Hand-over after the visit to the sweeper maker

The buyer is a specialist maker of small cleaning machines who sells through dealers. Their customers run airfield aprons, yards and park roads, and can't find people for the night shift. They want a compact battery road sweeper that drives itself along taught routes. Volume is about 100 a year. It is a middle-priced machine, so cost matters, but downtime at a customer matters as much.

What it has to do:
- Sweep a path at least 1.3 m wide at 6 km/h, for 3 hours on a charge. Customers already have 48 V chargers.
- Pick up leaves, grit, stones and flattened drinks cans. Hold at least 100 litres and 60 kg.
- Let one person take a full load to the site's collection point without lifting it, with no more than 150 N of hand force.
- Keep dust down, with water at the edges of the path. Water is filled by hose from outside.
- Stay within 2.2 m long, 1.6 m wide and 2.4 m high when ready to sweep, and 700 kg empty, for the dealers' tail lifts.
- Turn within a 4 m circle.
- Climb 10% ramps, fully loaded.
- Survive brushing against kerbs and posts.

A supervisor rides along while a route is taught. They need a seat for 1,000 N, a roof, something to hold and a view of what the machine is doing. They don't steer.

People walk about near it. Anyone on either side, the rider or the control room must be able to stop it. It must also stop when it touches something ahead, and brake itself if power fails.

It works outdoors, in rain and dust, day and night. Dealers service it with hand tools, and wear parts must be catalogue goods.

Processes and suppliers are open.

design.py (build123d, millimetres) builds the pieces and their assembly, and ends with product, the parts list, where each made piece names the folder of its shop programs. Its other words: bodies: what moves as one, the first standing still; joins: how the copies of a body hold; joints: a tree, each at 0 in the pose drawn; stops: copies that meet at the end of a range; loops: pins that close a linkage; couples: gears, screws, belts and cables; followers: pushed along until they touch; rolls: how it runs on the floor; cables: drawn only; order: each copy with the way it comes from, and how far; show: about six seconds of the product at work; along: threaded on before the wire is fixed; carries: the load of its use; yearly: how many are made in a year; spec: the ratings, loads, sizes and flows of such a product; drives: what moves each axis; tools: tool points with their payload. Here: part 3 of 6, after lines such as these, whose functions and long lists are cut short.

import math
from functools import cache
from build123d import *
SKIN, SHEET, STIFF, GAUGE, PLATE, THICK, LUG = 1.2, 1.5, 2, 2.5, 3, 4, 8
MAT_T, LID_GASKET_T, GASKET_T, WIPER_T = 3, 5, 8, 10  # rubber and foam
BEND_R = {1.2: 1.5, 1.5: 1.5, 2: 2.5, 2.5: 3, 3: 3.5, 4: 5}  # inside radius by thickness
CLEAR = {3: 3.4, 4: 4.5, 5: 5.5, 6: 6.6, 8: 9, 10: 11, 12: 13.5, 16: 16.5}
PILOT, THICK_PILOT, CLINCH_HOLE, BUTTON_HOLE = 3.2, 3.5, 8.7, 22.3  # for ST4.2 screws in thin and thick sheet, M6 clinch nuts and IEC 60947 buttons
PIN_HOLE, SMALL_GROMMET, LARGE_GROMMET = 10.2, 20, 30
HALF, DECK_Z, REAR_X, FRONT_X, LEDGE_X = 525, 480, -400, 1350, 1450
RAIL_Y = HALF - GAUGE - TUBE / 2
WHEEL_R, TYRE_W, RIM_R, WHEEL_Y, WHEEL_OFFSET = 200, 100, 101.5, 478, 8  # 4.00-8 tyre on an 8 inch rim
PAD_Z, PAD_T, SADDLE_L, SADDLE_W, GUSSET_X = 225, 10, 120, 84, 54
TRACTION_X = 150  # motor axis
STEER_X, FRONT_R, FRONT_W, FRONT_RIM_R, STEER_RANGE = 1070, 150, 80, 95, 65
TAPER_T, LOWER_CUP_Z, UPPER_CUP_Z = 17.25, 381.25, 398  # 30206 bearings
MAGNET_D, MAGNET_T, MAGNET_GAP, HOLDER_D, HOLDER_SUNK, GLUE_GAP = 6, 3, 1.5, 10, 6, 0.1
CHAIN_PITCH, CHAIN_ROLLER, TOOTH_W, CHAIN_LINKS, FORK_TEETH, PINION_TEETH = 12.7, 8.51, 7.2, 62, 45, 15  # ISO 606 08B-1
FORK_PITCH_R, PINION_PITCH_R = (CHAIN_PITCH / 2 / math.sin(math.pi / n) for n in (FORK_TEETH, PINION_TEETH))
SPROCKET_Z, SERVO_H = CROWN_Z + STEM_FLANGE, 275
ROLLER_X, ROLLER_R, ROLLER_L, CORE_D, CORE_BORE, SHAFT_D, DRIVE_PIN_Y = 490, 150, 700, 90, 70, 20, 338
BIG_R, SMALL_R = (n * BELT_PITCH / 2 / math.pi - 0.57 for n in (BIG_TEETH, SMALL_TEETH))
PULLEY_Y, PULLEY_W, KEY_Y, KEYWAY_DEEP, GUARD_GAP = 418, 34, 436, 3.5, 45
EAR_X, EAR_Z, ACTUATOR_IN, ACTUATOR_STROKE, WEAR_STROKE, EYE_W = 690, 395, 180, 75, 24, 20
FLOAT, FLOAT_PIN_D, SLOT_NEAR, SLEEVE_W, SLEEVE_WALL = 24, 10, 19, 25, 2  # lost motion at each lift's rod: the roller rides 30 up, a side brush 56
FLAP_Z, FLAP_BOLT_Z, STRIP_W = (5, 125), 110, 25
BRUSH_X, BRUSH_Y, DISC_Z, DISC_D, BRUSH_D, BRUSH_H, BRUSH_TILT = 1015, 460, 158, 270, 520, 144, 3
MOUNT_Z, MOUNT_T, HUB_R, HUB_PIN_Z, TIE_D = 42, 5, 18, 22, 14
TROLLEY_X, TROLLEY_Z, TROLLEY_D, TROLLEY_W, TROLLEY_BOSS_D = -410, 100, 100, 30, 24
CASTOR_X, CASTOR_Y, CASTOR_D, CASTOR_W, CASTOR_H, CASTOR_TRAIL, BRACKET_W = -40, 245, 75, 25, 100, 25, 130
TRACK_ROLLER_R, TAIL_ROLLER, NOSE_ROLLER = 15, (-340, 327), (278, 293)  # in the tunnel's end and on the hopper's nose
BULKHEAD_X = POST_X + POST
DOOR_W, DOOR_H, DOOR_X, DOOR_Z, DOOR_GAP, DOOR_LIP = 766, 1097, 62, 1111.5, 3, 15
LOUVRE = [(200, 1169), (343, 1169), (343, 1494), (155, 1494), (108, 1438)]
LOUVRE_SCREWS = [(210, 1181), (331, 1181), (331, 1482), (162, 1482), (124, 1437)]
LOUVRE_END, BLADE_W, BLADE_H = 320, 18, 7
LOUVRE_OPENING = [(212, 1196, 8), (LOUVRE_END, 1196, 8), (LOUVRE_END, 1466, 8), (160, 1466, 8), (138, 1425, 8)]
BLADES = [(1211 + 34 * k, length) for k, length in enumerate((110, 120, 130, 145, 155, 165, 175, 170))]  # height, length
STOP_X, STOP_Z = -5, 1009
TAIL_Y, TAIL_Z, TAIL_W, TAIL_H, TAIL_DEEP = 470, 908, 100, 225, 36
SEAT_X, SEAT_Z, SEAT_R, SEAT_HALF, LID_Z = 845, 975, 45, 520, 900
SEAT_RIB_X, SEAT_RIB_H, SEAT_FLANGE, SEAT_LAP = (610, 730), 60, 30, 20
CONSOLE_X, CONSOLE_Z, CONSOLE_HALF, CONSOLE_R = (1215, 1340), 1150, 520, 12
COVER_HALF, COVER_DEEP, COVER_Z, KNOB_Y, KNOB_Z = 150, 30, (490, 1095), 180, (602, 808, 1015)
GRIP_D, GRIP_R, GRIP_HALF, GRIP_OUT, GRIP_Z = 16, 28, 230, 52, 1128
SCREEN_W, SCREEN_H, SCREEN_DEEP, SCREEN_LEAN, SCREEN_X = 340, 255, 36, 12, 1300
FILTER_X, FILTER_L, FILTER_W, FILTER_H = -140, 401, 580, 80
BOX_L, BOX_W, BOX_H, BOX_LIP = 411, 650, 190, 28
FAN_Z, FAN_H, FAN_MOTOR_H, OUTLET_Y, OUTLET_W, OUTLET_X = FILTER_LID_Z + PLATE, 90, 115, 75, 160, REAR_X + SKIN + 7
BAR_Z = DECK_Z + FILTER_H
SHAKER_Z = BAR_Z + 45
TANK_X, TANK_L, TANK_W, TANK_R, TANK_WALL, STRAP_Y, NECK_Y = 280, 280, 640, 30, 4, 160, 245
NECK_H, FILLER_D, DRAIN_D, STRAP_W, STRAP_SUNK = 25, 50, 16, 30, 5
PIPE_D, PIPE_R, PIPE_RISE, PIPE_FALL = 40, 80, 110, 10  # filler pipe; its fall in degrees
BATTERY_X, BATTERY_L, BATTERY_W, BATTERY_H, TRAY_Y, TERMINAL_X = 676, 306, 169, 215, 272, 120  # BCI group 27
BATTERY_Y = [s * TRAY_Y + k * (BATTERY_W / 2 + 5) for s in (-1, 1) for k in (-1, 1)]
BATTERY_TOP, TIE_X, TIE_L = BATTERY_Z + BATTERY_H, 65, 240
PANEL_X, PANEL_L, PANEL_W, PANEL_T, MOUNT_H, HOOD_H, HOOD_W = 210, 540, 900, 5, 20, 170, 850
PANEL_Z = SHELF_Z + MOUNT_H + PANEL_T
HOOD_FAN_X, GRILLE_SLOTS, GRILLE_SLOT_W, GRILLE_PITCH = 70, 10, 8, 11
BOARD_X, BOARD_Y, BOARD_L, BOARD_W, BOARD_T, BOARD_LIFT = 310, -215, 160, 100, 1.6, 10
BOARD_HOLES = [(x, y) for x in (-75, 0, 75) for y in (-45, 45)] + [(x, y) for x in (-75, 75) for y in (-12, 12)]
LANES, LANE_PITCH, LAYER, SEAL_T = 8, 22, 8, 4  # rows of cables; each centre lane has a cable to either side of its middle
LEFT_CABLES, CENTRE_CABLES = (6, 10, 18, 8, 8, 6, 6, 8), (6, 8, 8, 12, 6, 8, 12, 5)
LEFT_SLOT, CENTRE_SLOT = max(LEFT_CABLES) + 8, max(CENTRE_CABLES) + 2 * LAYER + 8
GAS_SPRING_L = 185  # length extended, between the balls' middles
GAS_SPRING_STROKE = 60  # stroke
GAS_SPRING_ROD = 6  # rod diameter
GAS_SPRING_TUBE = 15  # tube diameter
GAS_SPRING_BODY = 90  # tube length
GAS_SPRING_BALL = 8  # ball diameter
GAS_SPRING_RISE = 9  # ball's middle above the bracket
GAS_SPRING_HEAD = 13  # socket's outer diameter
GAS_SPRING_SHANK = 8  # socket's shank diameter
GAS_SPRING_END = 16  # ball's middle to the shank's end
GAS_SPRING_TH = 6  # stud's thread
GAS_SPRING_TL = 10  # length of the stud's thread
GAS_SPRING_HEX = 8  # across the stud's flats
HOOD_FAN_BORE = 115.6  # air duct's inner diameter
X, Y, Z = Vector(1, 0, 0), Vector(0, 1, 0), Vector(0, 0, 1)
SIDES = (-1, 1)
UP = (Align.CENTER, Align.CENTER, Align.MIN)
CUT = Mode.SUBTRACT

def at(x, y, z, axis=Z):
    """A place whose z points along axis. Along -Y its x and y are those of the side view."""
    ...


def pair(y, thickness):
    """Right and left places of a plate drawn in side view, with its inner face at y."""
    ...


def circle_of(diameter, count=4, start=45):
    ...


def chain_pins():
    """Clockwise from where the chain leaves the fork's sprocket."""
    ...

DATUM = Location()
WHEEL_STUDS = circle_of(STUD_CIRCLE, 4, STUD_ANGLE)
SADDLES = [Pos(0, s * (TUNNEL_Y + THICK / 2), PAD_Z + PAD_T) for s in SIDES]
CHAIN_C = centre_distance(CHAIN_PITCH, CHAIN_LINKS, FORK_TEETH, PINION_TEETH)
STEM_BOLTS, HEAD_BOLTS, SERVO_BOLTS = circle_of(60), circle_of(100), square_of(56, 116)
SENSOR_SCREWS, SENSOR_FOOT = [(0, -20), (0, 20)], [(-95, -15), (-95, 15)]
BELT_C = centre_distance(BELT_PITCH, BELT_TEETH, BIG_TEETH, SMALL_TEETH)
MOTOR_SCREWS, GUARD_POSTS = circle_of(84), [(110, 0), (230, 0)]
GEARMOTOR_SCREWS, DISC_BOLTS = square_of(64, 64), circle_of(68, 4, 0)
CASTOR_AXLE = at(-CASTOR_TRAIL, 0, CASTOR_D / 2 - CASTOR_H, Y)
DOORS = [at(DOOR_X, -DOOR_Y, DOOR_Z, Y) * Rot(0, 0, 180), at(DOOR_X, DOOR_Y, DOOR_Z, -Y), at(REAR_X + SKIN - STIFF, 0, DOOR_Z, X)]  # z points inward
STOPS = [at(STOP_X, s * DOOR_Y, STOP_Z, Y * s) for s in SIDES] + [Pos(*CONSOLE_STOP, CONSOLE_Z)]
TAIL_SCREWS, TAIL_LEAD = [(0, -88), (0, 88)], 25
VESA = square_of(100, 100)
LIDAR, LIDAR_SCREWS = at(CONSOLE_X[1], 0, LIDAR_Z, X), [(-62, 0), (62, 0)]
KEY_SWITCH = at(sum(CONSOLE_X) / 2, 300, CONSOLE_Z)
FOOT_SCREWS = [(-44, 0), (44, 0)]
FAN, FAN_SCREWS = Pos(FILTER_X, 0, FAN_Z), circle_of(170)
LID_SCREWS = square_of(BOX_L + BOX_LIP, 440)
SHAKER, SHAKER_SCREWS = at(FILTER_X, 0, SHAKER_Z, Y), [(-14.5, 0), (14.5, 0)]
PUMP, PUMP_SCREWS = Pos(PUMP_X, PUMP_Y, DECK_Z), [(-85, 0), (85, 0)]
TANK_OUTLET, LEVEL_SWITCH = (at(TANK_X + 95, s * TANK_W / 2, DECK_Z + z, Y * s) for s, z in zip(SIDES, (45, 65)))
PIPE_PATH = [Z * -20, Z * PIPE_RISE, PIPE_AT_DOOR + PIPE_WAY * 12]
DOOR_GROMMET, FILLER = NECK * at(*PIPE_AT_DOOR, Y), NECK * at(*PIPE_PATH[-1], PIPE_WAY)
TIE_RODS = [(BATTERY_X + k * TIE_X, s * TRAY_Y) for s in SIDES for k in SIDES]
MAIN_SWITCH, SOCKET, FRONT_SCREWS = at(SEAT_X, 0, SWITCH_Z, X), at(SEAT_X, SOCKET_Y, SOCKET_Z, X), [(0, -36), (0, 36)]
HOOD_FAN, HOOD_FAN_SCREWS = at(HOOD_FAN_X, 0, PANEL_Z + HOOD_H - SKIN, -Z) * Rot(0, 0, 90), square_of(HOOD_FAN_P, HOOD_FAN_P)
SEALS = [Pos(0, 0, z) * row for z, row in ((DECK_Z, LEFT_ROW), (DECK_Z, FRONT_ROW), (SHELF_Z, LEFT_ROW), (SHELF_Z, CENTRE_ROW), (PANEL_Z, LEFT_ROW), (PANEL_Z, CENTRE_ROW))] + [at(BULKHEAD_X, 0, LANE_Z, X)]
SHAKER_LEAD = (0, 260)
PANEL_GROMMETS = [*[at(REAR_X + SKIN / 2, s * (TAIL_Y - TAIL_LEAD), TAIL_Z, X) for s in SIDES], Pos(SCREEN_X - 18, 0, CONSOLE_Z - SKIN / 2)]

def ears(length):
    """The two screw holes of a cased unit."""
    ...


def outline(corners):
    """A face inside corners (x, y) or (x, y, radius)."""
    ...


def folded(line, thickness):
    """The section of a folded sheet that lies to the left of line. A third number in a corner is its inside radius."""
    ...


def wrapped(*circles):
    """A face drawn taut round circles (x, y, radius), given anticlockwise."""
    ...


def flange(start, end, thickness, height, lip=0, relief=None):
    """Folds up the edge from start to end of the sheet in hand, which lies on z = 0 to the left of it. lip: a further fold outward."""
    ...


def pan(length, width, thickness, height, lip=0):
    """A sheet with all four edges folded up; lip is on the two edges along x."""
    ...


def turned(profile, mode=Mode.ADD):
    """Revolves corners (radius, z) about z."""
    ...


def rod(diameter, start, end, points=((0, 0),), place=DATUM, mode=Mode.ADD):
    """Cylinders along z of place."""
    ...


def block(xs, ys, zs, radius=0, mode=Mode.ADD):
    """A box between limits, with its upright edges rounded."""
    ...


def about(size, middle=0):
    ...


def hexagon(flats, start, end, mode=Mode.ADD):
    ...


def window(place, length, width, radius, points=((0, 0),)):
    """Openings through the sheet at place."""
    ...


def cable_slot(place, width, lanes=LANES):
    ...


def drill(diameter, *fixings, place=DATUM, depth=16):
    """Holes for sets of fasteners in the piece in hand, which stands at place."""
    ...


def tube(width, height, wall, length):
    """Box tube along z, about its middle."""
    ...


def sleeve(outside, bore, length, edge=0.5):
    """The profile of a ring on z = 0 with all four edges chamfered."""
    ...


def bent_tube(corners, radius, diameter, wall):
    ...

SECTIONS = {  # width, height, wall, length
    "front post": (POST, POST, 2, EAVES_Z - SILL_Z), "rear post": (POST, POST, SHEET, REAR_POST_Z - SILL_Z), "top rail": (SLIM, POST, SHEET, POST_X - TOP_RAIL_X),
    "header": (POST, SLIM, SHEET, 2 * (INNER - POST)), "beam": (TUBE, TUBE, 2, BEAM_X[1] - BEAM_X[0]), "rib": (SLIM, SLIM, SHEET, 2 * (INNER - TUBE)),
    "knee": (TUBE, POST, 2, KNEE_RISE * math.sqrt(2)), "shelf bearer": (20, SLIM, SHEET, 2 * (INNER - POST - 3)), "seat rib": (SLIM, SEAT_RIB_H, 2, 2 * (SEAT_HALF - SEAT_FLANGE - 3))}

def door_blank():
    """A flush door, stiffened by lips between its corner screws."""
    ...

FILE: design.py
@cache
def side_door():
    with BuildPart() as door:
        add(door_blank())
        with BuildSketch(Pos(-DOOR_X, -DOOR_Z)):
            add(outline(LOUVRE_OPENING))
            with Locations((STOP_X, STOP_Z)):
                Circle(BUTTON_HOLE / 2)
        extrude(amount=STIFF, mode=CUT)
        drill(PILOT, "louvre", place=DOORS[1])
    return door.part


def make_left_door():
    with BuildPart() as door:
        add(side_door())
        rod(FILLER_D, -5, 5, place=DOORS[1].inverse() * DOOR_GROMMET, mode=CUT)  # water filler
    return door.part


def make_right_door():
    return mirror(side_door(), Plane.YZ)


def make_rear_door():
    grille = [(s * OUTLET_W / 4, 13 * k) for s in SIDES for k in range(-3, 4)]
    with BuildPart() as door:
        add(door_blank())
        window(Pos(OUTLET_Y, FAN_Z + FAN_H / 2 - DOOR_Z), OUTLET_W / 2 - 2.5, 10.5, 1, grille)  # the fan blows out here, through the area of its inlet
    return door.part


def make_louvre_mat():  # open-cell filter foam behind a louvre
    with BuildPart() as mat:
        with BuildSketch():
            add(outline(LOUVRE_OPENING))
            offset(amount=10)
        extrude(amount=WIPER_T)
    return mat.part


def blade(length, drop):
    """The room under a louvre's hood, which opens toward -y."""
    x, y = length / 2, BLADE_W / 2
    with BuildPart() as hood:
        with BuildSketch(Plane.YZ):
            add(outline([(-y, -drop), (y, -drop), (-y, BLADE_H - drop)]))
        extrude(amount=x, both=True)
        with BuildSketch(Plane.XZ):
            add(outline([(-x, -drop), (x, -drop), (x - BLADE_H, BLADE_H - drop), (BLADE_H - x, BLADE_H - drop)]))
        extrude(amount=y, both=True, mode=Mode.INTERSECT)
    return hood.part


@cache
def make_right_louvre():
    with BuildPart() as louvre:
        extrude(outline(LOUVRE), SKIN, Z)
        for z, length in BLADES:
            with Locations((LOUVRE_END - length / 2, z, SKIN)):
                add(blade(length, 0))
                add(blade(length, SKIN), mode=CUT)
        rod(CLEAR[4], 0, SKIN, LOUVRE_SCREWS, mode=CUT)
    return louvre.part


def make_left_louvre():
    return mirror(make_right_louvre(), Plane.YZ)


def make_tail_lamp_housing():
    with BuildPart() as housing:
        pan(TAIL_W, TAIL_H, SKIN, TAIL_DEEP)
        rod(PILOT, 0, SKIN, TAIL_SCREWS, mode=CUT)
        rod(20, 0, SKIN, [(TAIL_LEAD, 0)], mode=CUT)
    return housing.part


# ---------------------------------------------------------------- seat box and console

SEAT_SIDES = [at(0, -SEAT_HALF, 0, Y) * Rot(0, 0, 180), at(0, SEAT_HALF, 0, -Y)]


@cache
def make_left_seat_side():
    rear, front, top = BULKHEAD_X + 1, SEAT_X - SKIN, SEAT_Z - PLATE
    with BuildPart() as side:
        extrude(outline([(rear, DECK_Z), (front, DECK_Z), (front, top, SEAT_R), (rear, top)]), SKIN, Z)
        flange((rear + 4, DECK_Z), (front - 4, DECK_Z), SKIN, 62, relief=5)
        flange((front - SEAT_R - 8, top), (rear + 4, top), SKIN, SEAT_FLANGE, relief=5)
        flange((rear, top - 4), (rear, DECK_Z + 4), SKIN, 15, relief=5)
        drill(CLEAR[6], "seat", place=SEAT_SIDES[1])
        drill(CLINCH_HOLE, "seat lid", place=SEAT_SIDES[1])
    return side.part


def make_right_seat_side():
    return mirror(make_left_seat_side(), Plane.YZ)


def make_seat_front():
    with BuildPart() as front:
        with BuildSketch(Plane.XZ):
            add(folded([(SEAT_X, DECK_Z), (SEAT_X, LID_Z + SEAT_LAP), (SEAT_X - 10, LID_Z + SEAT_LAP)], SKIN))
        extrude(amount=SEAT_HALF, both=True)
        for s in SIDES:  # the fold lies between the box's sides
            block(about(30, SEAT_X), about(6, s * SEAT_HALF), about(8, LID_Z + SEAT_LAP), mode=CUT)
        rod(50, -5, 5, place=MAIN_SWITCH, mode=CUT)
        window(SOCKET, 26, 50, 3)
        window(at(SEAT_X, 0, 0, X), 120, 8, 4, [(s * y, z) for s in SIDES for y in (180, 330) for z in (DECK_Z + 50, LID_Z - 30)])  # battery gas leaves here
        drill(PILOT, "seat front")
    return front.part


def make_seat_lid():
    """Lies on the box's sides, and laps over its front."""
    front = SEAT_X + PLATE + 0.5
    with BuildPart() as lid:
        with BuildSketch(Plane.XZ):
            add(folded([(front, LID_Z), (front, SEAT_Z, SEAT_R), (BULKHEAD_X + 1, SEAT_Z), (BULKHEAD_X + 1, SEAT_Z - 40)], PLATE))
        extrude(amount=SEAT_HALF, both=True)
        for s in SIDES:  # the stiffening fold stops short of the box's sides
            block(about(20, BULKHEAD_X), about(2 * SEAT_FLANGE + 6, s * SEAT_HALF), (LID_Z, SEAT_Z), mode=CUT)
        drill(CLEAR[6], "seat lid")
    return lid.part


def make_seat_rib():
    with BuildPart() as rib:
        tube(*SECTIONS["seat rib"])
    return rib.part


def make_console_shell():
    rear, front = CONSOLE_X
    with BuildPart() as shell:
        with BuildSketch(Plane.XY.offset(DECK_Z)):
            add(folded([(rear, -CONSOLE_HALF), (front, -CONSOLE_HALF, CONSOLE_R), (front, CONSOLE_HALF, CONSOLE_R), (rear, CONSOLE_HALF)], SKIN))
        extrude(amount=CONSOLE_Z - DECK_Z)
        fillet(shell.edges().filter_by(Axis.Y).group_by(Axis.X)[0].group_by(Axis.Z)[-1], 10 + SKIN)
        rod(24, -5, 5, place=LIDAR, mode=CUT)
        drill(PILOT, "lidar", "hub")
        drill(CLEAR[16], "lamp nut")
    return shell.part


def make_console_back():
    rear, front = CONSOLE_X
    with BuildPart() as back:
        with BuildSketch(Plane.XZ):
            add(folded([(front - SKIN, CONSOLE_Z), (rear, CONSOLE_Z, 10), (rear, DECK_Z)], SKIN))
        extrude(amount=CONSOLE_HALF - SKIN, both=True)
        fillet(back.edges().filter_by(Axis.Z).group_by(Axis.X)[-1], CONSOLE_R)
        window(at(rear, 0, sum(COVER_Z) / 2, X), 2 * COVER_HALF - 10, COVER_Z[1] - COVER_Z[0] - 50, 15)
        for button in (KEY_SWITCH, STOPS[2]):
            rod(BUTTON_HOLE, -5, 5, place=button, mode=CUT)
        window(KEY_SWITCH, 3.4, 6, 0.3, [(0, 10)])
        rod(SMALL_GROMMET, -5, 5, place=PANEL_GROMMETS[2], mode=CUT)  # screen cable
        drill(CLINCH_HOLE, "cover")
    return back.part


def make_console_foot():
    x, y = (CONSOLE_X[1] - CONSOLE_X[0]) / 2 - SKIN, CONSOLE_HALF - SKIN - RAIL_Y
    with BuildPart() as foot:
        extrude(outline([(-x, -y), (x, -y), (x, y, CONSOLE_R + 1), (-x, y)]), LUG / 2, both=True)
        rod(8, -LUG, LUG, FOOT_SCREWS, mode=CUT)
    return foot.part


def make_console_rib():
    """Under each side of the screen's hood, and behind each end of the grab rail."""
    rear, front, top = CONSOLE_X[0] + SKIN, CONSOLE_X[1] - SKIN, CONSOLE_Z - SKIN
    with BuildPart() as rib:
        extrude(outline([(rear, GRIP_Z - GRIP_D), (front, GRIP_Z - GRIP_D), (front, top), (rear, top, 11)]), PLATE, Z)
    return rib.part


COVER_LINE = [(0, -COVER_HALF), (SKIN - COVER_DEEP, 15 - COVER_HALF), (SKIN - COVER_DEEP, COVER_HALF - 15), (0, COVER_HALF)]


def make_console_cover():
    with BuildPart() as cover:
        with BuildSketch(Plane.XY.offset(COVER_Z[0])):
            add(folded([(0, -KNOB_Y - 18), *COVER_LINE, (0, KNOB_Y + 18)], SKIN))
        extrude(amount=COVER_Z[1] - COVER_Z[0])
        drill(CLEAR[6], "cover", place=Pos(CONSOLE_X[0], 0))
    return cover.part


def make_cover_cap():
    with BuildPart() as cap:
        extrude(outline([(x, y, BEND_R[SKIN]) for x, y in COVER_LINE]), SKIN, Z)
    return cap.part


GRIP_PATH = [(0, -GRIP_HALF, 0), (-GRIP_OUT, -GRIP_HALF, 0), (-GRIP_OUT, GRIP_HALF, 0), (0, GRIP_HALF, 0)]


def make_grab_rail():
    with BuildPart() as rail:
        bent_tube(GRIP_PATH, GRIP_R, GRIP_D, STIFF)
    return rail.part


def make_screen_hood():
    x, y, gap = SCREEN_W / 2, SCREEN_H / 2, BEND_R[SKIN] + 2 * SKIN
    with BuildPart() as hood:
        Box(SCREEN_W, SCREEN_H, SKIN, align=UP)
        flange((x, -y), (x, y - gap), SKIN, SCREEN_DEEP, relief=gap)
        flange((x - gap, y), (gap - x, y), SKIN, SCREEN_DEEP, relief=gap)
        flange((-x, y - gap), (-x, -y), SKIN, SCREEN_DEEP, relief=gap)
        lean = math.tan(math.radians(SCREEN_LEAN))
        with BuildSketch(Plane.YZ.offset(-x), Plane.YZ.offset(x - SKIN)):  # the sides reach down to the console
            add(outline([(-y, 8), (-y - 8 * lean, 8), (-y - SCREEN_DEEP * lean, SCREEN_DEEP), (-y, SCREEN_DEEP)]))
        extrude(amount=SKIN)
        rod(CLEAR[4], 0, SKIN, VESA, mode=CUT)
    return hood.part


# ---------------------------------------------------------------- filter, shaker and water

def box_wall(length):
    with BuildSketch(Plane.XZ) as section:
        add(folded([(0, 0), (0, BOX_H - SHEET), (BOX_LIP, BOX_H - SHEET)], SHEET))
    extrude(section.sketch, length / 2, both=True)


def make_filter_box_wall():
    with BuildPart() as wall:
        box_wall(BOX_W)
        drill(CLINCH_HOLE, "lid", place=Pos(FILTER_X + BOX_L / 2, 0, DECK_Z))
    return wall.part


def make_filter_box_end():
    with BuildPart() as wall:
        box_wall(BOX_L - 2 * SHEET)
    return wall.part


def make_filter_pad():
    """Two centre the filter in its box."""
    with BuildPart() as pad:
        block(about(120), about(STRIP_W), (0, LID_GASKET_T))
    return pad.part


def make_lid_gasket():
    with BuildPart() as gasket:
        block(about(BOX_L - 4 + 2 * STRIP_W), about(BOX_W - 4 + 2 * STRIP_W), (0, LID_GASKET_T), STRIP_W)
        block(about(BOX_L - 4), about(BOX_W - 4), (0, LID_GASKET_T), mode=CUT)  # laps over the box's edge
        rod(10, 0, LID_GASKET_T, LID_SCREWS, mode=CUT)
    return gasket.part


def make_filter_lid():
    with BuildPart() as lid:
        block(about(BOX_L + 2 * BOX_LIP), about(BOX_W + 2 * BOX_LIP), (-PLATE, 0), BOX_LIP)
        rod(120, -PLATE, 0, mode=CUT)
        rod(SMALL_GROMMET, -PLATE, 0, [SHAKER_LEAD], mode=CUT)
        drill(CLEAR[6], "lid", "fan", place=FAN)
    return lid.part


def make_outlet_seal():
    with BuildPart() as seal:
        block(about(OUTLET_W + 20), about(FAN_H + 20), (0, WIPER_T))
        block(about(OUTLET_W), about(FAN_H), (0, WIPER_T), mode=CUT)
    return seal.part


def make_shaker_bar():
    with BuildPart() as bar:
        block(about(70), about(FILTER_W + 34), (0, PLATE), 8)
        drill(CLEAR[6], "shaker bar", place=Pos(FILTER_X, 0, BAR_Z))
    return bar.part


def make_shaker_bracket():
    foot = SHAKER_Z - BAR_Z - PLATE
    with BuildPart() as bracket:
        with BuildSketch(Plane.YZ):
            add(folded([(-24, -PLATE), (foot, -PLATE), (foot, 40)], PLATE))
        extrude(amount=26, both=True)
        rod(18, -PLATE, 0, mode=CUT)
        rod(CLEAR[4], -PLATE, 0, SHAKER_SCREWS, mode=CUT)
    return bracket.part


ECCENTRIC_R, ECCENTRIC_T = 11, 12


def eccentric_blank():
    with BuildPart() as weight:
        with BuildSketch():
            add(wrapped((0, 0, ECCENTRIC_R), (0, ECCENTRIC_R, 17)))
            Circle(4, mode=CUT)
        extrude(amount=ECCENTRIC_T / 2, both=True)
    return weight.part


def make_eccentric():
    with BuildPart() as weight:
        add(eccentric_blank())
        rod(6, 0, ECCENTRIC_R + 1, place=at(0, 0, 0, -Y), mode=CUT)
    return weight.part


def tank_body(inset):
    with BuildPart() as body:
        block(about(TANK_L - 2 * inset), about(TANK_W - 2 * inset), (inset, TANK_L - inset))
        fillet(body.edges(), TANK_R - inset)
        half, flank = STRAP_W / 2 + 0.5 + inset * math.tan(math.pi / 12), STRAP_SUNK / math.tan(math.pi / 6)
        for s in SIDES:  # a saddle for each strap
            block(about(TANK_L), about(2 * (half + flank), s * STRAP_Y), (0, TANK_L), mode=CUT)
            for y, sunk in ((-half - flank, 0), (-half, STRAP_SUNK), (half, STRAP_SUNK), (half + flank, 0)):
                with BuildSketch(Plane(at(0, s * STRAP_Y + y, (TANK_L - sunk) / 2, Y))):
                    RectangleRounded(TANK_L - 2 * inset, TANK_L - 2 * inset - sunk, TANK_R - inset)
            loft(ruled=True)
        neck, top = FILLER_D / 2 + 15 - inset, TANK_L - inset
        with BuildSketch(Plane.XZ.offset(-NECK_Y)):
            add(outline([(0, top - 1), (neck + 12, top - 1), (neck + 12, top), (neck, top, 5 + inset), (neck, top + NECK_H, 8 - inset), (0, top + NECK_H)]))
        revolve(axis=Axis((0, NECK_Y, 0), Z))
    return body.part


def make_water_tank():
    with BuildPart() as tank:
        add(tank_body(0))
        add(tank_body(TANK_WALL), mode=CUT)
        rod(FILLER_D, TANK_L, TANK_L + NECK_H, [(0, NECK_Y)], mode=CUT)
        for fitting in (TANK_OUTLET, LEVEL_SWITCH):
            rod(DRAIN_D, -10, 1, place=Pos(-TANK_X, 0, -DECK_Z) * fitting, mode=CUT)
    return tank.part


def make_filler_pipe():
    """From the tank's neck out through the left door, which comes off over it once the cap is pulled."""
    with BuildPart() as pipe:
        bent_tube(PIPE_PATH, PIPE_R, PIPE_D, SHEET)
    return pipe.part


def make_tank_strap():
    x = TANK_L / 2
    with BuildPart() as strap:
        with BuildSketch(Plane.XZ):
            add(folded([(-x - 30, 0), (-x, 0), (-x, TANK_L - STRAP_SUNK, TANK_R), (x, TANK_L - STRAP_SUNK, TANK_R), (x, 0), (x + 30, 0)], SHEET))
        extrude(amount=STRAP_W / 2, both=True)
        drill(CLEAR[6], "strap", place=Pos(TANK_X, STRAP_Y, DECK_Z))
    return strap.part


# ---------------------------------------------------------------- electrics

def make_battery_tray():
    with BuildPart() as tray:
        pan(BATTERY_L + 8, 2 * BATTERY_W + 18, SHEET, 25)
        window(DATUM, BATTERY_L - 70, BATTERY_W - 60, 15, [(0, y - TRAY_Y) for y in BATTERY_Y[2:]])  # welded to the deck round these
        rod(10, 0, SHEET, [(x - BATTERY_X, 0) for x, _ in TIE_RODS[:2]], mode=CUT)
    return tray.part


def make_battery_clamp():
    with BuildPart() as clamp:
        block(about(2 * TIE_X + 40), about(50), (0, PLATE), 8)
        rod(CLEAR[6], 0, PLATE, [(x - BATTERY_X, 0) for x, _ in TIE_RODS[:2]], mode=CUT)
    return clamp.part


PANEL = Pos(PANEL_X, 0, PANEL_Z)
HOOD = at(PANEL_X, 0, PANEL_Z + HOOD_H, -Z)
ROOF_LANE_Y = -360


def make_control_plate():
    """Carries the controls and spreads their heat."""
    with BuildPart() as plate:
        block(about(PANEL_L), about(PANEL_W), (-PANEL_T, 0), 5)
        for seal, width in zip(SEALS[4:6], (LEFT_SLOT, CENTRE_SLOT)):
            cable_slot(PANEL.inverse() * seal, width)
        drill(CLEAR[6], "panel", place=PANEL)
        drill(4, "unit", "hood", place=PANEL)
        drill(3, "board post", place=PANEL)
    return plate.part


def make_control_hood():
    with BuildPart() as hood:
        pan(PANEL_L, HOOD_W, SKIN, HOOD_H, (PANEL_W - HOOD_W) / 2)
        window(at(-PANEL_L / 2, -ROOF_LANE_Y, HOOD_H, X), 70, 50, 5)  # roof cables
        for s in SIDES:  # cooling air comes in at both ends
            window(at(s * PANEL_L / 2, 0, 0, X), 110, 8, 4, [(130 * k, z) for k in range(-2, 3) for z in (25, HOOD_H - 45)])
        for slot in GridLocations(0, GRILLE_PITCH, 1, GRILLE_SLOTS):  # the hood's fan blows it out here
            straight = math.sqrt((HOOD_FAN_BORE - GRILLE_SLOT_W) ** 2 - (2 * slot.position.Y) ** 2)
            window(HOOD.inverse() * HOOD_FAN * slot, straight + GRILLE_SLOT_W, GRILLE_SLOT_W, GRILLE_SLOT_W / 2)
        drill(CLEAR[4], "hood", "hood fan", place=HOOD)
    return hood.part


def cable_seal(cables, slot, layers):
    """Grips each cable of a row. They go in through the slits, with their plugs on."""
    with BuildPart() as seal:
        with BuildSketch():
            RectangleRounded(LANES * LANE_PITCH + 12, slot + 14, 6)
            for lane, d in zip(GridLocations(LANE_PITCH, 0, LANES, 1), cables):
                with Locations(*[lane * Rot(0, 0, 180 * (y < 0)) * Pos(0, abs(y)) for y in layers]):
                    Circle(d / 2, mode=CUT)
                    Rectangle(1, 30, align=(Align.CENTER, Align.MIN), mode=CUT)
        extrude(amount=SEAL_T)
    return seal.part


def make_left_cable_seal():
    return cable_seal(LEFT_CABLES, LEFT_SLOT, [0])


def make_centre_cable_seal():
    return cable_seal(CENTRE_CABLES, CENTRE_SLOT, [-LAYER, LAYER])


def make_actuator_board():
    with BuildPart() as board:
        Box(BOARD_L, BOARD_W, BOARD_T, align=UP)
        rod(3.2, 0, BOARD_T, BOARD_HOLES, mode=CUT)
    return board.part


# ---------------------------------------------------------------- bought: fasteners and bushes

def shank(d, length):
    return [(0, -length), (d / 2 - 0.5, -length), (d / 2, 0.5 - length), (d / 2, 0)]


def make_button_screw(d, length):
    across, high, key = {3: (5.7, 1.65, 2), 4: (7.6, 2.2, 2.5), 6: (10.5, 3.3, 4)}[d]
    with BuildPart() as screw:
        turned(shank(d, length) + [(across / 2, 0), (across / 2, 0.2 * high), (0.4 * across, 0.7 * high), (0.26 * across, high), (0, high)])
        hexagon(key, 0.4 * high, high, CUT)
    return screw.part


def make_cap_screw(d, length):
    across, key = {6: (10, 5), 8: (13, 6), 10: (16, 8)}[d]
    with BuildPart() as screw:
        turned(shank(d, length) + [(across / 2, 0), (across / 2, d), (0, d)])
        hexagon(key, d / 2, d, CUT)
    return screw.part


def make_flange_bolt(d, length):
    flats, high, across = {6: (10, 6.6, 14.2), 8: (13, 8.1, 18), 10: (15, 9.2, 22.3)}[d]
    with BuildPart() as bolt:
        turned(shank(d, length) + [(across / 2, 0), (across / 2, 1.2), (flats / 2 - 0.5, 2.6), (0, 2.6)])
        hexagon(flats, 1, high)
    return bolt.part


def make_tapping_screw():
    with BuildPart() as screw:
        turned([(0, -9.5), (0.4, -9.5), (2.1, -6.1), (2.1, 0), (4, 0), (4, 2), (2.6, 3.5), (0, 3.5)])
        block(about(4), about(1), (2, 4), mode=CUT)
        block(about(1), about(4), (2, 4), mode=CUT)
    return screw.part


def make_set_screw(length):
    with BuildPart() as screw:
        turned(shank(6, length) + [(0, 0)])
        hexagon(3, -2.3, 0, CUT)
    return screw.part


SHOULDER = {10: (8, 13, 16, 7, 5), 12: (10, 16, 18, 9, 6), 16: (12, 18, 24, 10, 8)}  # ISO 7379: thread, its length, head, its height, key


def make_shoulder_screw(d, length):
    thread, reach, across, high, key = SHOULDER[d]
    top = length + 0.2
    with BuildPart() as screw:
        turned(shank(thread, reach) + [(d / 2 - 0.02, 0), (d / 2 - 0.02, top), (across / 2, top), (across / 2, top + high), (0, top + high)])
        hexagon(key, top + high / 2, top + high, CUT)
    return screw.part


def make_nut(d, flats, high, collar=0):
    with BuildPart() as nut:
        hexagon(flats, 0, high)
        if collar:
            rod(0.9 * flats, high, high + collar)
        rod(d, 0, high + collar, mode=CUT)
    return nut.part


def make_washer(bore, outside, thickness):
    with BuildPart() as washer:
        rod(outside, 0, thickness)
        rod(bore, 0, thickness, mode=CUT)
    return washer.part


def make_clinch_nut():
    with BuildPart() as nut:
        turned([(3, -0.9), (CLINCH_HOLE / 2, -0.9), (CLINCH_HOLE / 2, 0), (5.5, 0), (5.5, 4), (3, 4)])
    return nut.part


def make_standoff(d, flats, length, stud):
    with BuildPart() as post:
        hexagon(flats, 0, length)
        rod(d, -stud, 0)
        rod(d, length - 2 * d, length, mode=CUT)
    return post.part


def make_star_knob():
    with BuildPart() as knob:
        turned(shank(6, 16) + [(6, 0), (7, 10), (16, 12), (16, 21, 3), (0, 21)])
        rod(9, 9, 22, circle_of(35, 7, 0), mode=CUT)
    return knob.part


def make_spring_pin(d, length):
    with BuildPart() as pin:
        turned(sleeve(d, 0.6 * d, length, 0.3))
    return pin.part


def make_tie_rod():
    with BuildPart() as tie:
        rod(6, -TIE_L, 0)
    return tie.part


def make_bush(bore, outside, length, collar, thickness):
    with BuildPart() as bush:
        a, b, end = bore / 2 + 0.025, outside / 2 + 0.01, thickness - length
        turned([(a, end), (b - 0.4, end), (b, end + 0.7), (b, 0), (collar / 2, 0), (collar / 2, thickness), (a, thickness)])
    return bush.part


def make_grommet(hole, bore, groove):
    half = [(bore / 2, groove / 2 + 3, 1), (hole / 2 + 1.5, groove / 2 + 3, 1), (hole / 2 + 1.5, groove / 2), (hole / 2, groove / 2)]
    with BuildPart() as grommet:
        turned(half + [(p[0], -p[1], *p[2:]) for p in half[::-1]])
    return grommet.part


# ---------------------------------------------------------------- bought: wheels and drives

def make_transaxle():
    """Gear case, differential and axle tubes, about the middle of the axle."""
    across = at(0, 0, 0, Y)
    with BuildPart() as axle:
        with BuildSketch(Plane.XZ):
            add(wrapped((0, 0, 66), (TRACTION_X, 0, 62)))
        extrude(amount=45, both=True)
        fillet(axle.edges().filter_by(Plane.XZ), 10)
        with BuildSketch(Plane.XZ):
            add(wrapped((0, 0, 73), (TRACTION_X, 0, 69)))
        extrude(amount=7, both=True)  # the case's joint
        rod(84, -85, 85, place=across)
        rod(50, -WHEEL_Y + 44, WHEEL_Y - 44, place=across)
        for saddle in SADDLES:
            y = saddle.position.Y
            block(about(SADDLE_L - 8), about(SADDLE_W, y), (PAD_Z - WHEEL_R, PAD_Z + PAD_T - WHEEL_R), 6)
            block(about(44), about(SADDLE_W - 10, y), (0, PAD_Z - WHEEL_R))
        drill(CLEAR[10], "axle", place=Pos(0, 0, WHEEL_R))
        for s in SIDES:
            rod(25.1, 30, WHEEL_Y, place=at(0, 0, 0, Y * s), mode=CUT)
    return axle.part


def make_traction_motor():
    with BuildPart() as motor:
        turned([(0, 0), (50, 0), (50, 6), (62, 6), (62, 22), (58, 22), (58, 200), (62, 200), (62, 215, 4), (0, 215)])
        block((50, 112), about(60), (90, 160), 5)  # terminal box
    return motor.part


def make_traction_brake():
    """Spring-applied brake, with the encoder under its cap."""
    with BuildPart() as brake:
        turned([(0, 0), (51, 0), (51, 43, 2), (30, 43), (30, 65, 4), (0, 65)])
    return brake.part


def make_half_shaft():
    with BuildPart() as shaft:
        turned([(0, 31 - WHEEL_Y), (12.5, 31 - WHEEL_Y), (12.5, -43), (36, -43), (36, -14), (70, -14), (70, 0), (29, 0), (29, 7), (28, 8), (10, 8), (10, 30, 2), (0, 30)])
        hexagon(36, 8, 24)
        rod(12, 0, 22, WHEEL_STUDS)
    return shaft.part


def make_rear_rim():
    inner, outer = about(TYRE_W - 16, -WHEEL_OFFSET)
    with BuildPart() as rim:
        turned([(29.1, 0), (72, 0), (84, 12), (RIM_R - 3, 12), (RIM_R - 3, inner - 3, 5), (120, inner - 3), (120, inner), (RIM_R, inner), (RIM_R, outer), (120, outer),
                (120, outer + 5, 2), (RIM_R - 3, outer + 3, 5), (RIM_R - 3, 16), (82, 16, 5), (70, THICK, 3), (29.1, THICK)])
        rod(12.6, 0, THICK, WHEEL_STUDS, mode=CUT)
    return rim.part


def make_tyre(radius, width, seat, lugs):
    half = [(seat, width / 2 - 8), (seat + 19, width / 2 - 8), (seat + 28, width / 2, 10), (radius, width / 2 - 2, 16), (radius, 13), (radius - 6, 12), (radius - 6, 8), (radius, 7)]
    with BuildPart() as tyre:
        turned(half + [(p[0], -p[1], *p[2:]) for p in half[::-1]])
        for s in SIDES:
            with Locations((0, 0, s * (width / 2 - 10))):
                with PolarLocations(radius, lugs, 90 * s / lugs + 90):
                    Box(20, 11, 28, mode=CUT)
    return tyre.part


def make_front_rim():
    half = [(20, FRONT_W / 2 - 14), (23.49, FRONT_W / 2 - 14), (23.49, FRONT_W / 2), (31, FRONT_W / 2), (31, 3), (FRONT_RIM_R - 4, 3, 6), (FRONT_RIM_R - 4, FRONT_W / 2 - 5),
            (FRONT_RIM_R + 12, FRONT_W / 2 - 5), (FRONT_RIM_R + 12, FRONT_W / 2 - 8), (FRONT_RIM_R, FRONT_W / 2 - 8)]
    with BuildPart() as rim:
        turned(half + [(p[0], -p[1], *p[2:]) for p in half[::-1]])
    return rim.part


def make_ring(outside, bore, width):
    with BuildPart() as ring:
        turned(sleeve(outside, bore, width, 0.3))
    return ring.part


def make_taper_cup():
    with BuildPart() as cup:
        turned([(24.75, 0), (31, 0, 1), (31, 14), (28.2, 14)])
    return cup.part


def make_taper_cone():
    with BuildPart() as cone:
        turned([(15, 1.25), (20, 1.25), (20, 2.5), (25.33, 2.5), (28.04, 13.5), (22.5, 15), (22.5, TAPER_T), (15, TAPER_T, 1)])
    return cone.part


def make_magnet():
    with BuildPart() as magnet:
        rod(MAGNET_D, 0, MAGNET_T)
    return magnet.part


def make_angle_sensor():
    with BuildPart() as sensor:
        block(about(30), about(52), (0, 3), 8)
        rod(28, 3, 18)
        rod(CLEAR[4], 0, 3, SENSOR_SCREWS, mode=CUT)
    return sensor.part


def make_steering_motor():
    with BuildPart() as motor:
        block(about(76), about(136), (0, 14), 8)
        rod(50, -THICK, 0)
        rod(80, 14, 112)  # planetary gear
        block(about(60), about(60), (112, 225), 8)  # motor
        block(about(66), about(76), (225, SERVO_H), 5)  # encoder and driver
        rod(20.1, -THICK, 40, mode=CUT)
        rod(8, 0, 14, SERVO_BOLTS, mode=CUT)
    return motor.part


def make_keyed_shaft(d, start, end, key, key_from, key_to):
    """A motor's output shaft with its DIN 6885 key toward +x."""
    with BuildPart() as shaft:
        rod(d - 0.02, start, end)
        chamfer(shaft.edges().filter_by(GeomType.CIRCLE), 0.8)
        block((0, d / 2 + key / 2 - 0.5), about(key), (key_from, key_to))
    return shaft.part


def keyed_bore(d, key, length, screw_z):
    rod(d, 0, length, mode=CUT)
    block((0, d / 2 + key / 2 - 0.2), about(key + 0.04), (0, length), mode=CUT)
    rod(6, 0, 40, place=at(0, 0, screw_z, X), mode=CUT)


def sprocket_teeth(radius, teeth, pin):
    """A toothed disc with a gap toward the chain pin given."""
    with BuildSketch() as disc:
        Circle(radius + 3)
        with PolarLocations(radius, teeth, math.degrees(math.atan2(pin[1], pin[0]))):
            add(wrapped((0, 0, CHAIN_ROLLER / 2 + 0.1), (5, 0, CHAIN_ROLLER / 2 + 2)), mode=CUT)
    extrude(disc.sketch, TOOTH_W)


def make_fork_sprocket():
    with BuildPart() as sprocket:
        sprocket_teeth(FORK_PITCH_R, FORK_TEETH, chain_pins()[0])
        rod(40.05, 0, TOOTH_W, mode=CUT)
        rod(CLEAR[8], 0, TOOTH_W, STEM_BOLTS, mode=CUT)
    return sprocket.part

def make_steering_chain():
    with BuildPart() as chain:
        with BuildSketch(Plane.XY.offset(-7), Plane.XY.offset(3.9)):
            add(wrapped((0, 0, FORK_PITCH_R + 5.5), (CHAIN_C, 0, PINION_PITCH_R + 5.5)))
            add(wrapped((0, 0, FORK_PITCH_R - 5.5), (CHAIN_C, 0, PINION_PITCH_R - 5.5)), mode=CUT)
        extrude(amount=3.1)  # link plates
        rod(CHAIN_ROLLER, -3.9, 3.9, chain_pins())
        rod(4.45, -8.5, 8.5, chain_pins())
    return chain.part


def make_roller_motor():
    with BuildPart() as motor:
        turned([(0, -175), (50, -175, 5), (50, -150), (48, -150), (48, -18), (50, -18), (50, 0), (25, 0), (25, 3), (7.05, 3), (7.05, -40), (0, -40)])
        rod(6, -12, 0, MOTOR_SCREWS, mode=CUT)
    return motor.part


def make_pulley(teeth, radius, bore, key, hub):
    with BuildPart() as pulley:
        with BuildSketch():
            Circle(radius)
            with PolarLocations(radius - 0.6, teeth):
                Circle(1.55, mode=CUT)
        extrude(amount=22)
        for z in (0, 21):
            rod(2 * radius + 6, z, z + 1)
        rod(hub, 22, PULLEY_W)
        keyed_bore(bore, key, PULLEY_W, 28)
    return pulley.part


def make_roller_belt():
    with BuildPart() as belt:
        with BuildSketch():
            add(wrapped((0, 0, BIG_R + 1.8), (BELT_C, 0, SMALL_R + 1.8)))
            add(wrapped((0, 0, BIG_R), (BELT_C, 0, SMALL_R)), mode=CUT)
        extrude(amount=7.5, both=True)
    return belt.part


def make_roller_core():
    with BuildPart() as core:
        Cylinder(CORE_D / 2, ROLLER_L)
        Cylinder(CORE_BORE / 2, ROLLER_L, mode=CUT)
        for s in SIDES:
            block(about(8.2), about(2 * CORE_D), about(34, s * ROLLER_L / 2), mode=CUT)  # drive slots
    return core.part


def make_roller_bristles():
    with BuildPart() as bristles:
        with BuildSketch():
            with PolarLocations(0, 12):
                add(outline([(CORE_D / 2, -4), (ROLLER_R - 0.5, -11), (ROLLER_R - 0.5, 11), (CORE_D / 2, 4)]))
        extrude(amount=ROLLER_L / 2 - 20, both=True)
        with Locations(*[(0, 0, 55 * k) for k in range(-5, 6)]):
            Cylinder(ROLLER_R + 1, 5, mode=CUT)
        Cylinder(CORE_D / 2 + 3, ROLLER_L - 40)
        Cylinder(CORE_D / 2, ROLLER_L, mode=CUT)
    return bristles.part


def make_actuator():
    """Rear pin along y at the origin, rod toward +z, motor at -x."""
    with BuildPart() as body:
        block((-60, 22), about(44), (14, 44), 21.9)
        block(about(EYE_W), about(EYE_W), (0, 14))
        rod(EYE_W, -EYE_W / 2, EYE_W / 2, place=at(0, 0, 0, Y))
        rod(33, 44, ACTUATOR_IN - 35)
        rod(34, 44, 102, [(-38, 0)])
        rod(EYE_W + 0.2, 44, ACTUATOR_IN, mode=CUT)
        rod(10.1, -EYE_W, EYE_W, place=at(0, 0, 0, Y), mode=CUT)
    return body.part


def make_actuator_rod():
    with BuildPart() as ram:
        rod(EYE_W, 45 - ACTUATOR_IN, 11)
        chamfer(ram.edges().group_by(Axis.Z)[-1], 2)
        rod(FLOAT_PIN_D, -EYE_W, EYE_W, place=at(0, 0, 0, Y), mode=CUT)
    return ram.part


def make_brush_motor():
    with BuildPart() as motor:
        block(about(80), about(80), (0, 55), 7)
        turned([(0, -4), (18, -4), (18, 55), (37, 55), (37, 158, 8), (0, 158)])
        rod(15.1, -4, 30, mode=CUT)
        rod(6, 0, 14, GEARMOTOR_SCREWS, mode=CUT)
    return motor.part


def make_brush_shaft():
    with BuildPart() as shaft:
        rod(14.97, 4, MOUNT_Z + MOUNT_T + 29.5)
        rod(5, -10, 10, place=at(0, 0, HUB_PIN_Z, Y), mode=CUT)
    return shaft.part


def make_brush_disc():
    with BuildPart() as disc:
        turned([(15, 0), (DISC_D / 2 - 12, 0, 10), (DISC_D / 2, -8, 4), (DISC_D / 2, -22), (DISC_D / 2 - 40, -22), (DISC_D / 2 - 48, -8), (15, -8)])
        rod(CLEAR[8], -8, 0, DISC_BOLTS, mode=CUT)
    return disc.part


def make_brush_bristles():
    with BuildPart() as bristles:
        turned([(DISC_D / 2 - 36, -22), (DISC_D / 2 - 1, -22), (BRUSH_D / 2, 12 - BRUSH_H), (BRUSH_D / 2, -BRUSH_H), (BRUSH_D / 2 - 62, -BRUSH_H)])
        with BuildSketch(Plane.XY.offset(-28)):
            with PolarLocations(0, 60):
                add(outline([(90, -0.4), (BRUSH_D / 2 + 5, -2), (BRUSH_D / 2 + 5, 2), (90, 0.4)]))  # between the tufts
        extrude(amount=-BRUSH_H, mode=CUT)
    return bristles.part


def ball_socket(way):
    """Sits on a ball at the origin, with its shank along way."""
    mouth, top = -0.3 * GAS_SPRING_BALL, 0.7 * GAS_SPRING_BALL
    turned([(0, mouth), (GAS_SPRING_HEAD / 2, mouth), (GAS_SPRING_HEAD / 2, top, 1.2), (0, top)])
    rod(GAS_SPRING_SHANK, 0.4 * GAS_SPRING_HEAD, GAS_SPRING_END, place=at(0, 0, 0, way))
    Sphere(GAS_SPRING_BALL / 2 + 0.1, mode=CUT)


def make_swing_spring():
    """The gas spring's tube, along x. It holds the brush out, and lets it back slowly after an obstacle."""
    end = GAS_SPRING_END + GAS_SPRING_BODY
    with BuildPart() as spring:
        ball_socket(X)
        rod(GAS_SPRING_TUBE, GAS_SPRING_END, end, place=at(0, 0, 0, X))
        rod(GAS_SPRING_ROD + 0.2, GAS_SPRING_END + 6, end, place=at(0, 0, 0, X), mode=CUT)
    return spring.part


def make_swing_spring_rod():
    with BuildPart() as ram:
        ball_socket(-X)
        rod(GAS_SPRING_ROD, GAS_SPRING_END, GAS_SPRING_L - GAS_SPRING_STROKE - GAS_SPRING_END - 8, place=at(0, 0, 0, -X))
    return ram.part


def make_spring_peg():
    """A ball stud of the gas spring."""
    with BuildPart() as peg:
        turned(shank(GAS_SPRING_TH, GAS_SPRING_TL) + [(0, 0)])
        hexagon(GAS_SPRING_HEX, 0, 0.35 * GAS_SPRING_RISE)
        rod(0.54 * GAS_SPRING_BALL, 0, GAS_SPRING_RISE)
        with Locations((0, 0, GAS_SPRING_RISE)):
            Sphere(GAS_SPRING_BALL / 2)
    return peg.part


def make_trolley_wheel():
    with BuildPart() as wheel:
        turned([(6.05, 0), (14, 0), (14, 5), (32, 5), (32, 1), (37, 1), (37, TROLLEY_W - 1), (32, TROLLEY_W - 1), (32, TROLLEY_W - 5), (14, TROLLEY_W - 5), (14, TROLLEY_W), (6.05, TROLLEY_W)])
    return wheel.part


def make_trolley_tyre():
    with BuildPart() as tyre:
        turned([(37, 1), (TROLLEY_D / 2, 1, 6), (TROLLEY_D / 2, TROLLEY_W - 1, 6), (37, TROLLEY_W - 1)])
    return tyre.part


def make_castor_stem():
    with BuildPart() as stem:
        turned([(0, -15), (12, -15), (12, -12.1), (6, -12.1), (6, -5), (9, -5), (9, 0), (5, 0), (5, 15.5), (4.5, 16), (0, 16)])
        hexagon(36, -5, 0)
    return stem.part


def make_castor_fork():
    x, _, z = CASTOR_AXLE.position
    with BuildPart() as fork:
        rod(50, -12, -5)
        rod(12.1, -12, -5, mode=CUT)
        with BuildSketch(*pair(CASTOR_W / 2 + 0.2, GAUGE)):
            add(outline([(-19, -12), (x - 14, z - 10, 9), (x + 6, z - 10, 9), (19, -12)]))
        extrude(amount=GAUGE)
        rod(8, -CASTOR_W / 2 - 5, CASTOR_W / 2 + 5, place=CASTOR_AXLE)
    return fork.part


def make_castor_wheel():
    with BuildPart() as wheel:
        turned([(4.05, -CASTOR_W / 2), (CASTOR_D / 2, -CASTOR_W / 2, 6), (CASTOR_D / 2, CASTOR_W / 2, 6), (4.05, CASTOR_W / 2)])
    return wheel.part


TRACK_RACE = [(8, 4), (8, 8), (10, 10), (8, 12), (8, 16)]


def make_track_roller_stud():
    with BuildPart() as stud:
        turned(shank(10, 14) + [(8, 0)] + TRACK_RACE[1:] + [(0, 16)])
        hexagon(6, 10, 16, CUT)
    return stud.part


def make_track_roller():
    with BuildPart() as ring:
        turned([(TRACK_ROLLER_R, 4, 1), (TRACK_ROLLER_R, 16, 1)] + [(r + 0.03, z) for r, z in TRACK_RACE[::-1]])
    return ring.part


# ---------------------------------------------------------------- bought: air and water

def make_filter():
    with BuildPart() as panel:
        Box(FILTER_L, FILTER_W, FILTER_H, align=UP)
        for z, count in ((4, 22), (-4, 21)):  # pleats, open to the top and to the bottom in turn
            with Locations((0, 0, z)):
                with GridLocations(0, 24, 1, count):
                    Box(FILTER_L - 40, 9, FILTER_H, align=UP, mode=CUT)
    return panel.part


def make_fan_housing():
    mouth = OUTLET_X - FILTER_X
    with BuildPart() as fan:
        for wall, floor, mode in ((0, 0, Mode.ADD), (3, 9, CUT)):
            with BuildSketch(Plane.XY.offset(floor)):
                with Locations((0, OUTLET_Y + OUTLET_W / 2 - 138)):
                    Circle(140 - wall)
                with Locations((mouth / 2, OUTLET_Y)):
                    Rectangle(-mouth, OUTLET_W - 2 * wall)
            extrude(amount=FAN_H - floor - wall, mode=mode)
            if not wall:
                block((mouth, mouth + 3), about(OUTLET_W + 20, OUTLET_Y), about(FAN_H + 20, FAN_H / 2))
        turned([(0, FAN_H), (62, FAN_H), (62, FAN_H + 8), (45, FAN_H + 8), (45, FAN_H + FAN_MOTOR_H, 8), (0, FAN_H + FAN_MOTOR_H)])  # motor
        rod(120, 0, 9, mode=CUT)
        rod(12.1, FAN_H - 3, FAN_H + 60, mode=CUT)
        rod(6, 0, 9, FAN_SCREWS, mode=CUT)
    return fan.part


def make_fan_impeller():
    with BuildPart() as wheel:
        turned([(0, 66), (16, 66), (16, 78), (108, 78), (108, 80), (6, 80), (6, FAN_H + 59.5), (0, FAN_H + 59.5)])
        with BuildSketch(Plane.XY.offset(14)):
            with PolarLocations(83, 10):
                Rectangle(54, 2, rotation=-40)
        extrude(amount=64)
        turned([(60, 12), (108, 12), (108, 14), (60, 14)])
    return wheel.part


def make_shaker_motor():
    with BuildPart() as motor:
        turned([(4.05, -PLATE), (8.75, -PLATE), (8.75, 0), (21, 0), (21, 70, 3), (0, 70), (0, 30), (4.05, 30)])
        rod(4, 0, 7, SHAKER_SCREWS, mode=CUT)
    return motor.part


def make_shaker_shaft():
    with BuildPart() as shaft:
        rod(7.98, -24, 29.5)
    return shaft.part


def make_tank_cap():
    bore = PIPE_D / 2 - SHEET
    with BuildPart() as cap:
        turned([(0, -16), (bore - 1.5, -16), (bore + 0.02, -12), (bore + 0.02, 0), (28, 0), (28, 16, 3), (0, 16)])
        rod(8, 0, 16, circle_of(60, 12), mode=CUT)
    return cap.part


def make_tank_outlet():
    with BuildPart() as fitting:
        turned([(2.5, -10), (7.5, -10), (9, -TANK_WALL - 1), (8.02, -TANK_WALL), (8.02, 0), (12, 0), (12, 4), (4, 4), (4, 18), (2.5, 18)])
    return fitting.part


def make_level_switch():
    with BuildPart() as switch:
        turned([(0, -60), (7.5, -60, 3), (7.5, -10), (9, -TANK_WALL - 1), (8.02, -TANK_WALL), (8.02, 0), (12, 0), (12, 4), (6, 4), (6, 14), (0, 14)])
    return switch.part


def make_pump():
    with BuildPart() as pump:
        block(about(186), about(56), (0, 3), 8)
        block((-60, 50), about(30), (3, 25))
        rod(56, -72, 25, place=at(0, 0, 45, X))
        block((25, 70), about(62), (14, 78), 8)
        rod(CLEAR[6], 0, 3, PUMP_SCREWS, mode=CUT)
    return pump.part


def make_nozzle():
    with BuildPart() as nozzle:
        turned([(0, -14), (3, -14), (5, -10), (5, 0), (0, 0)])
        hexagon(19, 0, 26)
        rod(1.5, -14, 16, mode=CUT)
    return nozzle.part


# ---------------------------------------------------------------- bought: electrics

def make_battery():
    with BuildPart() as battery:
        block(about(BATTERY_L), about(BATTERY_W), (0, BATTERY_H), 6)
        terminals = [(s * TERMINAL_X, 0) for s in SIDES]
        rod(22, BATTERY_H, BATTERY_H + 8, terminals)
        rod(8, BATTERY_H - 6, BATTERY_H + 8, terminals, mode=CUT)
    return battery.part


def make_cable_lug():
    with BuildPart() as lug:
        block((-10, 16), about(18), (0, 3), 4)
        rod(12, 14, 36, place=at(0, 0, 6, X))
        rod(8.4, 0, 3, mode=CUT)
    return lug.part


def make_terminal_boot():
    """Covers a post and its lug, and grips the bolt's head."""
    with BuildPart() as boot:
        block((-15, 36), about(28), (-6, 15), 6)
        block((-13, 37), about(24), (-6, 13), 5, CUT)
        rod(19, 6, 13)
        hexagon(12.5, 6, 11.1, CUT)
    return boot.part


def make_cased_unit(length, width, height, fins=0):
    """A case with two screw ears, and cooling fins on top."""
    with BuildPart() as case:
        block(about(length), about(width), (0, height), 4)
        block(about(length + 30), about(24), (0, 3), 5)
        if fins:
            with Locations((0, 0, height)):
                with GridLocations(0, (width - 12) / fins, 1, fins):
                    Box(length, (width - 12) / fins - 3, 20, mode=CUT)
        rod(CLEAR[4], 0, 3, ears(length), mode=CUT)
    return case.part


def make_main_switch():
    with BuildPart() as switch:
        block(about(60), about(88), (0, 3), 8)
        rod(48, -50, 10)
        block(about(12), about(44), (10, 28), 4)
        rod(CLEAR[4], 0, 3, FRONT_SCREWS, mode=CUT)
    return switch.part


def make_charging_socket():
    with BuildPart() as socket:
        block(about(40), about(88), (0, 3), 6)
        block(about(25), about(49), (-40, 10), 3)
        block(about(32), about(56), (10, 14), 4)  # spring lid, shut
        rod(CLEAR[4], 0, 3, FRONT_SCREWS, mode=CUT)
    return socket.part


STUD = [(0, -14), (7.3, -14), (8, -13), (8, 0)]  # M16 x 1.5, with the lead through it


def make_beacon_base():
    with BuildPart() as base:
        turned(STUD + [(56, 0), (56, 48, 4), (0, 48)])
    return base.part


def make_beacon_lens():
    with BuildPart() as lens:
        turned([(0, 48), (51, 48), (47, 122, 22), (0, 122)])
    return lens.part


def make_aerial(diameter, height):
    with BuildPart() as aerial:
        turned(STUD + [(17, 0), (17, 14, 3), (diameter / 2, 18), (diameter / 2 - 1, height, diameter / 4), (0, height)])
    return aerial.part


def make_head_lamp():
    with BuildPart() as lamp:
        turned(STUD + [(40, 0), (42, 22, 3), (36, 24), (22, 33, 30), (0, 34)])
    return lamp.part


def make_work_lamp():
    with BuildPart() as lamp:
        turned(STUD + [(15, 0), (15, 8), (0, 8)])
        block((-22, 22), about(110), (8, 44), 6)
        block((19, 22), about(92), (13, 39), mode=CUT)
    return lamp.part


def make_camera():
    with BuildPart() as camera:
        turned(STUD + [(14, 0), (14, 6), (0, 6)])
        block((-30, 12), about(44), (6, 42), 5)
        rod(24, 12, 22, place=at(0, 0, 25, X))
    return camera.part


def make_sonar():
    with BuildPart() as sensor:
        turned(STUD + [(13, 0), (13, 6, 2), (8, 6), (8, 5), (0, 5)])
    return sensor.part


def make_tail_lamp():
    with BuildPart() as lamp:
        block(about(TAIL_W - 14), about(TAIL_H - 14), (0, 26), 8)
        fillet(lamp.edges().group_by(Axis.Z)[-1], 5)
        rod(CLEAR[4], 0, 3, TAIL_SCREWS, mode=CUT)
        rod(12, 3, 26, TAIL_SCREWS, mode=CUT)
    return lamp.part


def make_lidar():
    with BuildPart() as lidar:
        block(about(140), about(30), (0, 3), 6)
        block(about(60), about(44), (3, 20), 6)
        block(about(100), about(70), (20, 68), 8)
        block(about(80), about(46), (66, 68), 6, CUT)  # window
        rod(CLEAR[4], 0, 3, LIDAR_SCREWS, mode=CUT)
    return lidar.part


def make_screen():
    with BuildPart() as screen:
        block(about(SCREEN_W - 8), (8 - SCREEN_H / 2, SCREEN_H / 2 - 4), (SKIN, SCREEN_DEEP + 14), 6)
        block(about(SCREEN_W - 36), about(SCREEN_H - 42, 2), (SCREEN_DEEP + 13, SCREEN_DEEP + 14), 2, CUT)
        rod(4, 0, 10, VESA, mode=CUT)
    return screen.part
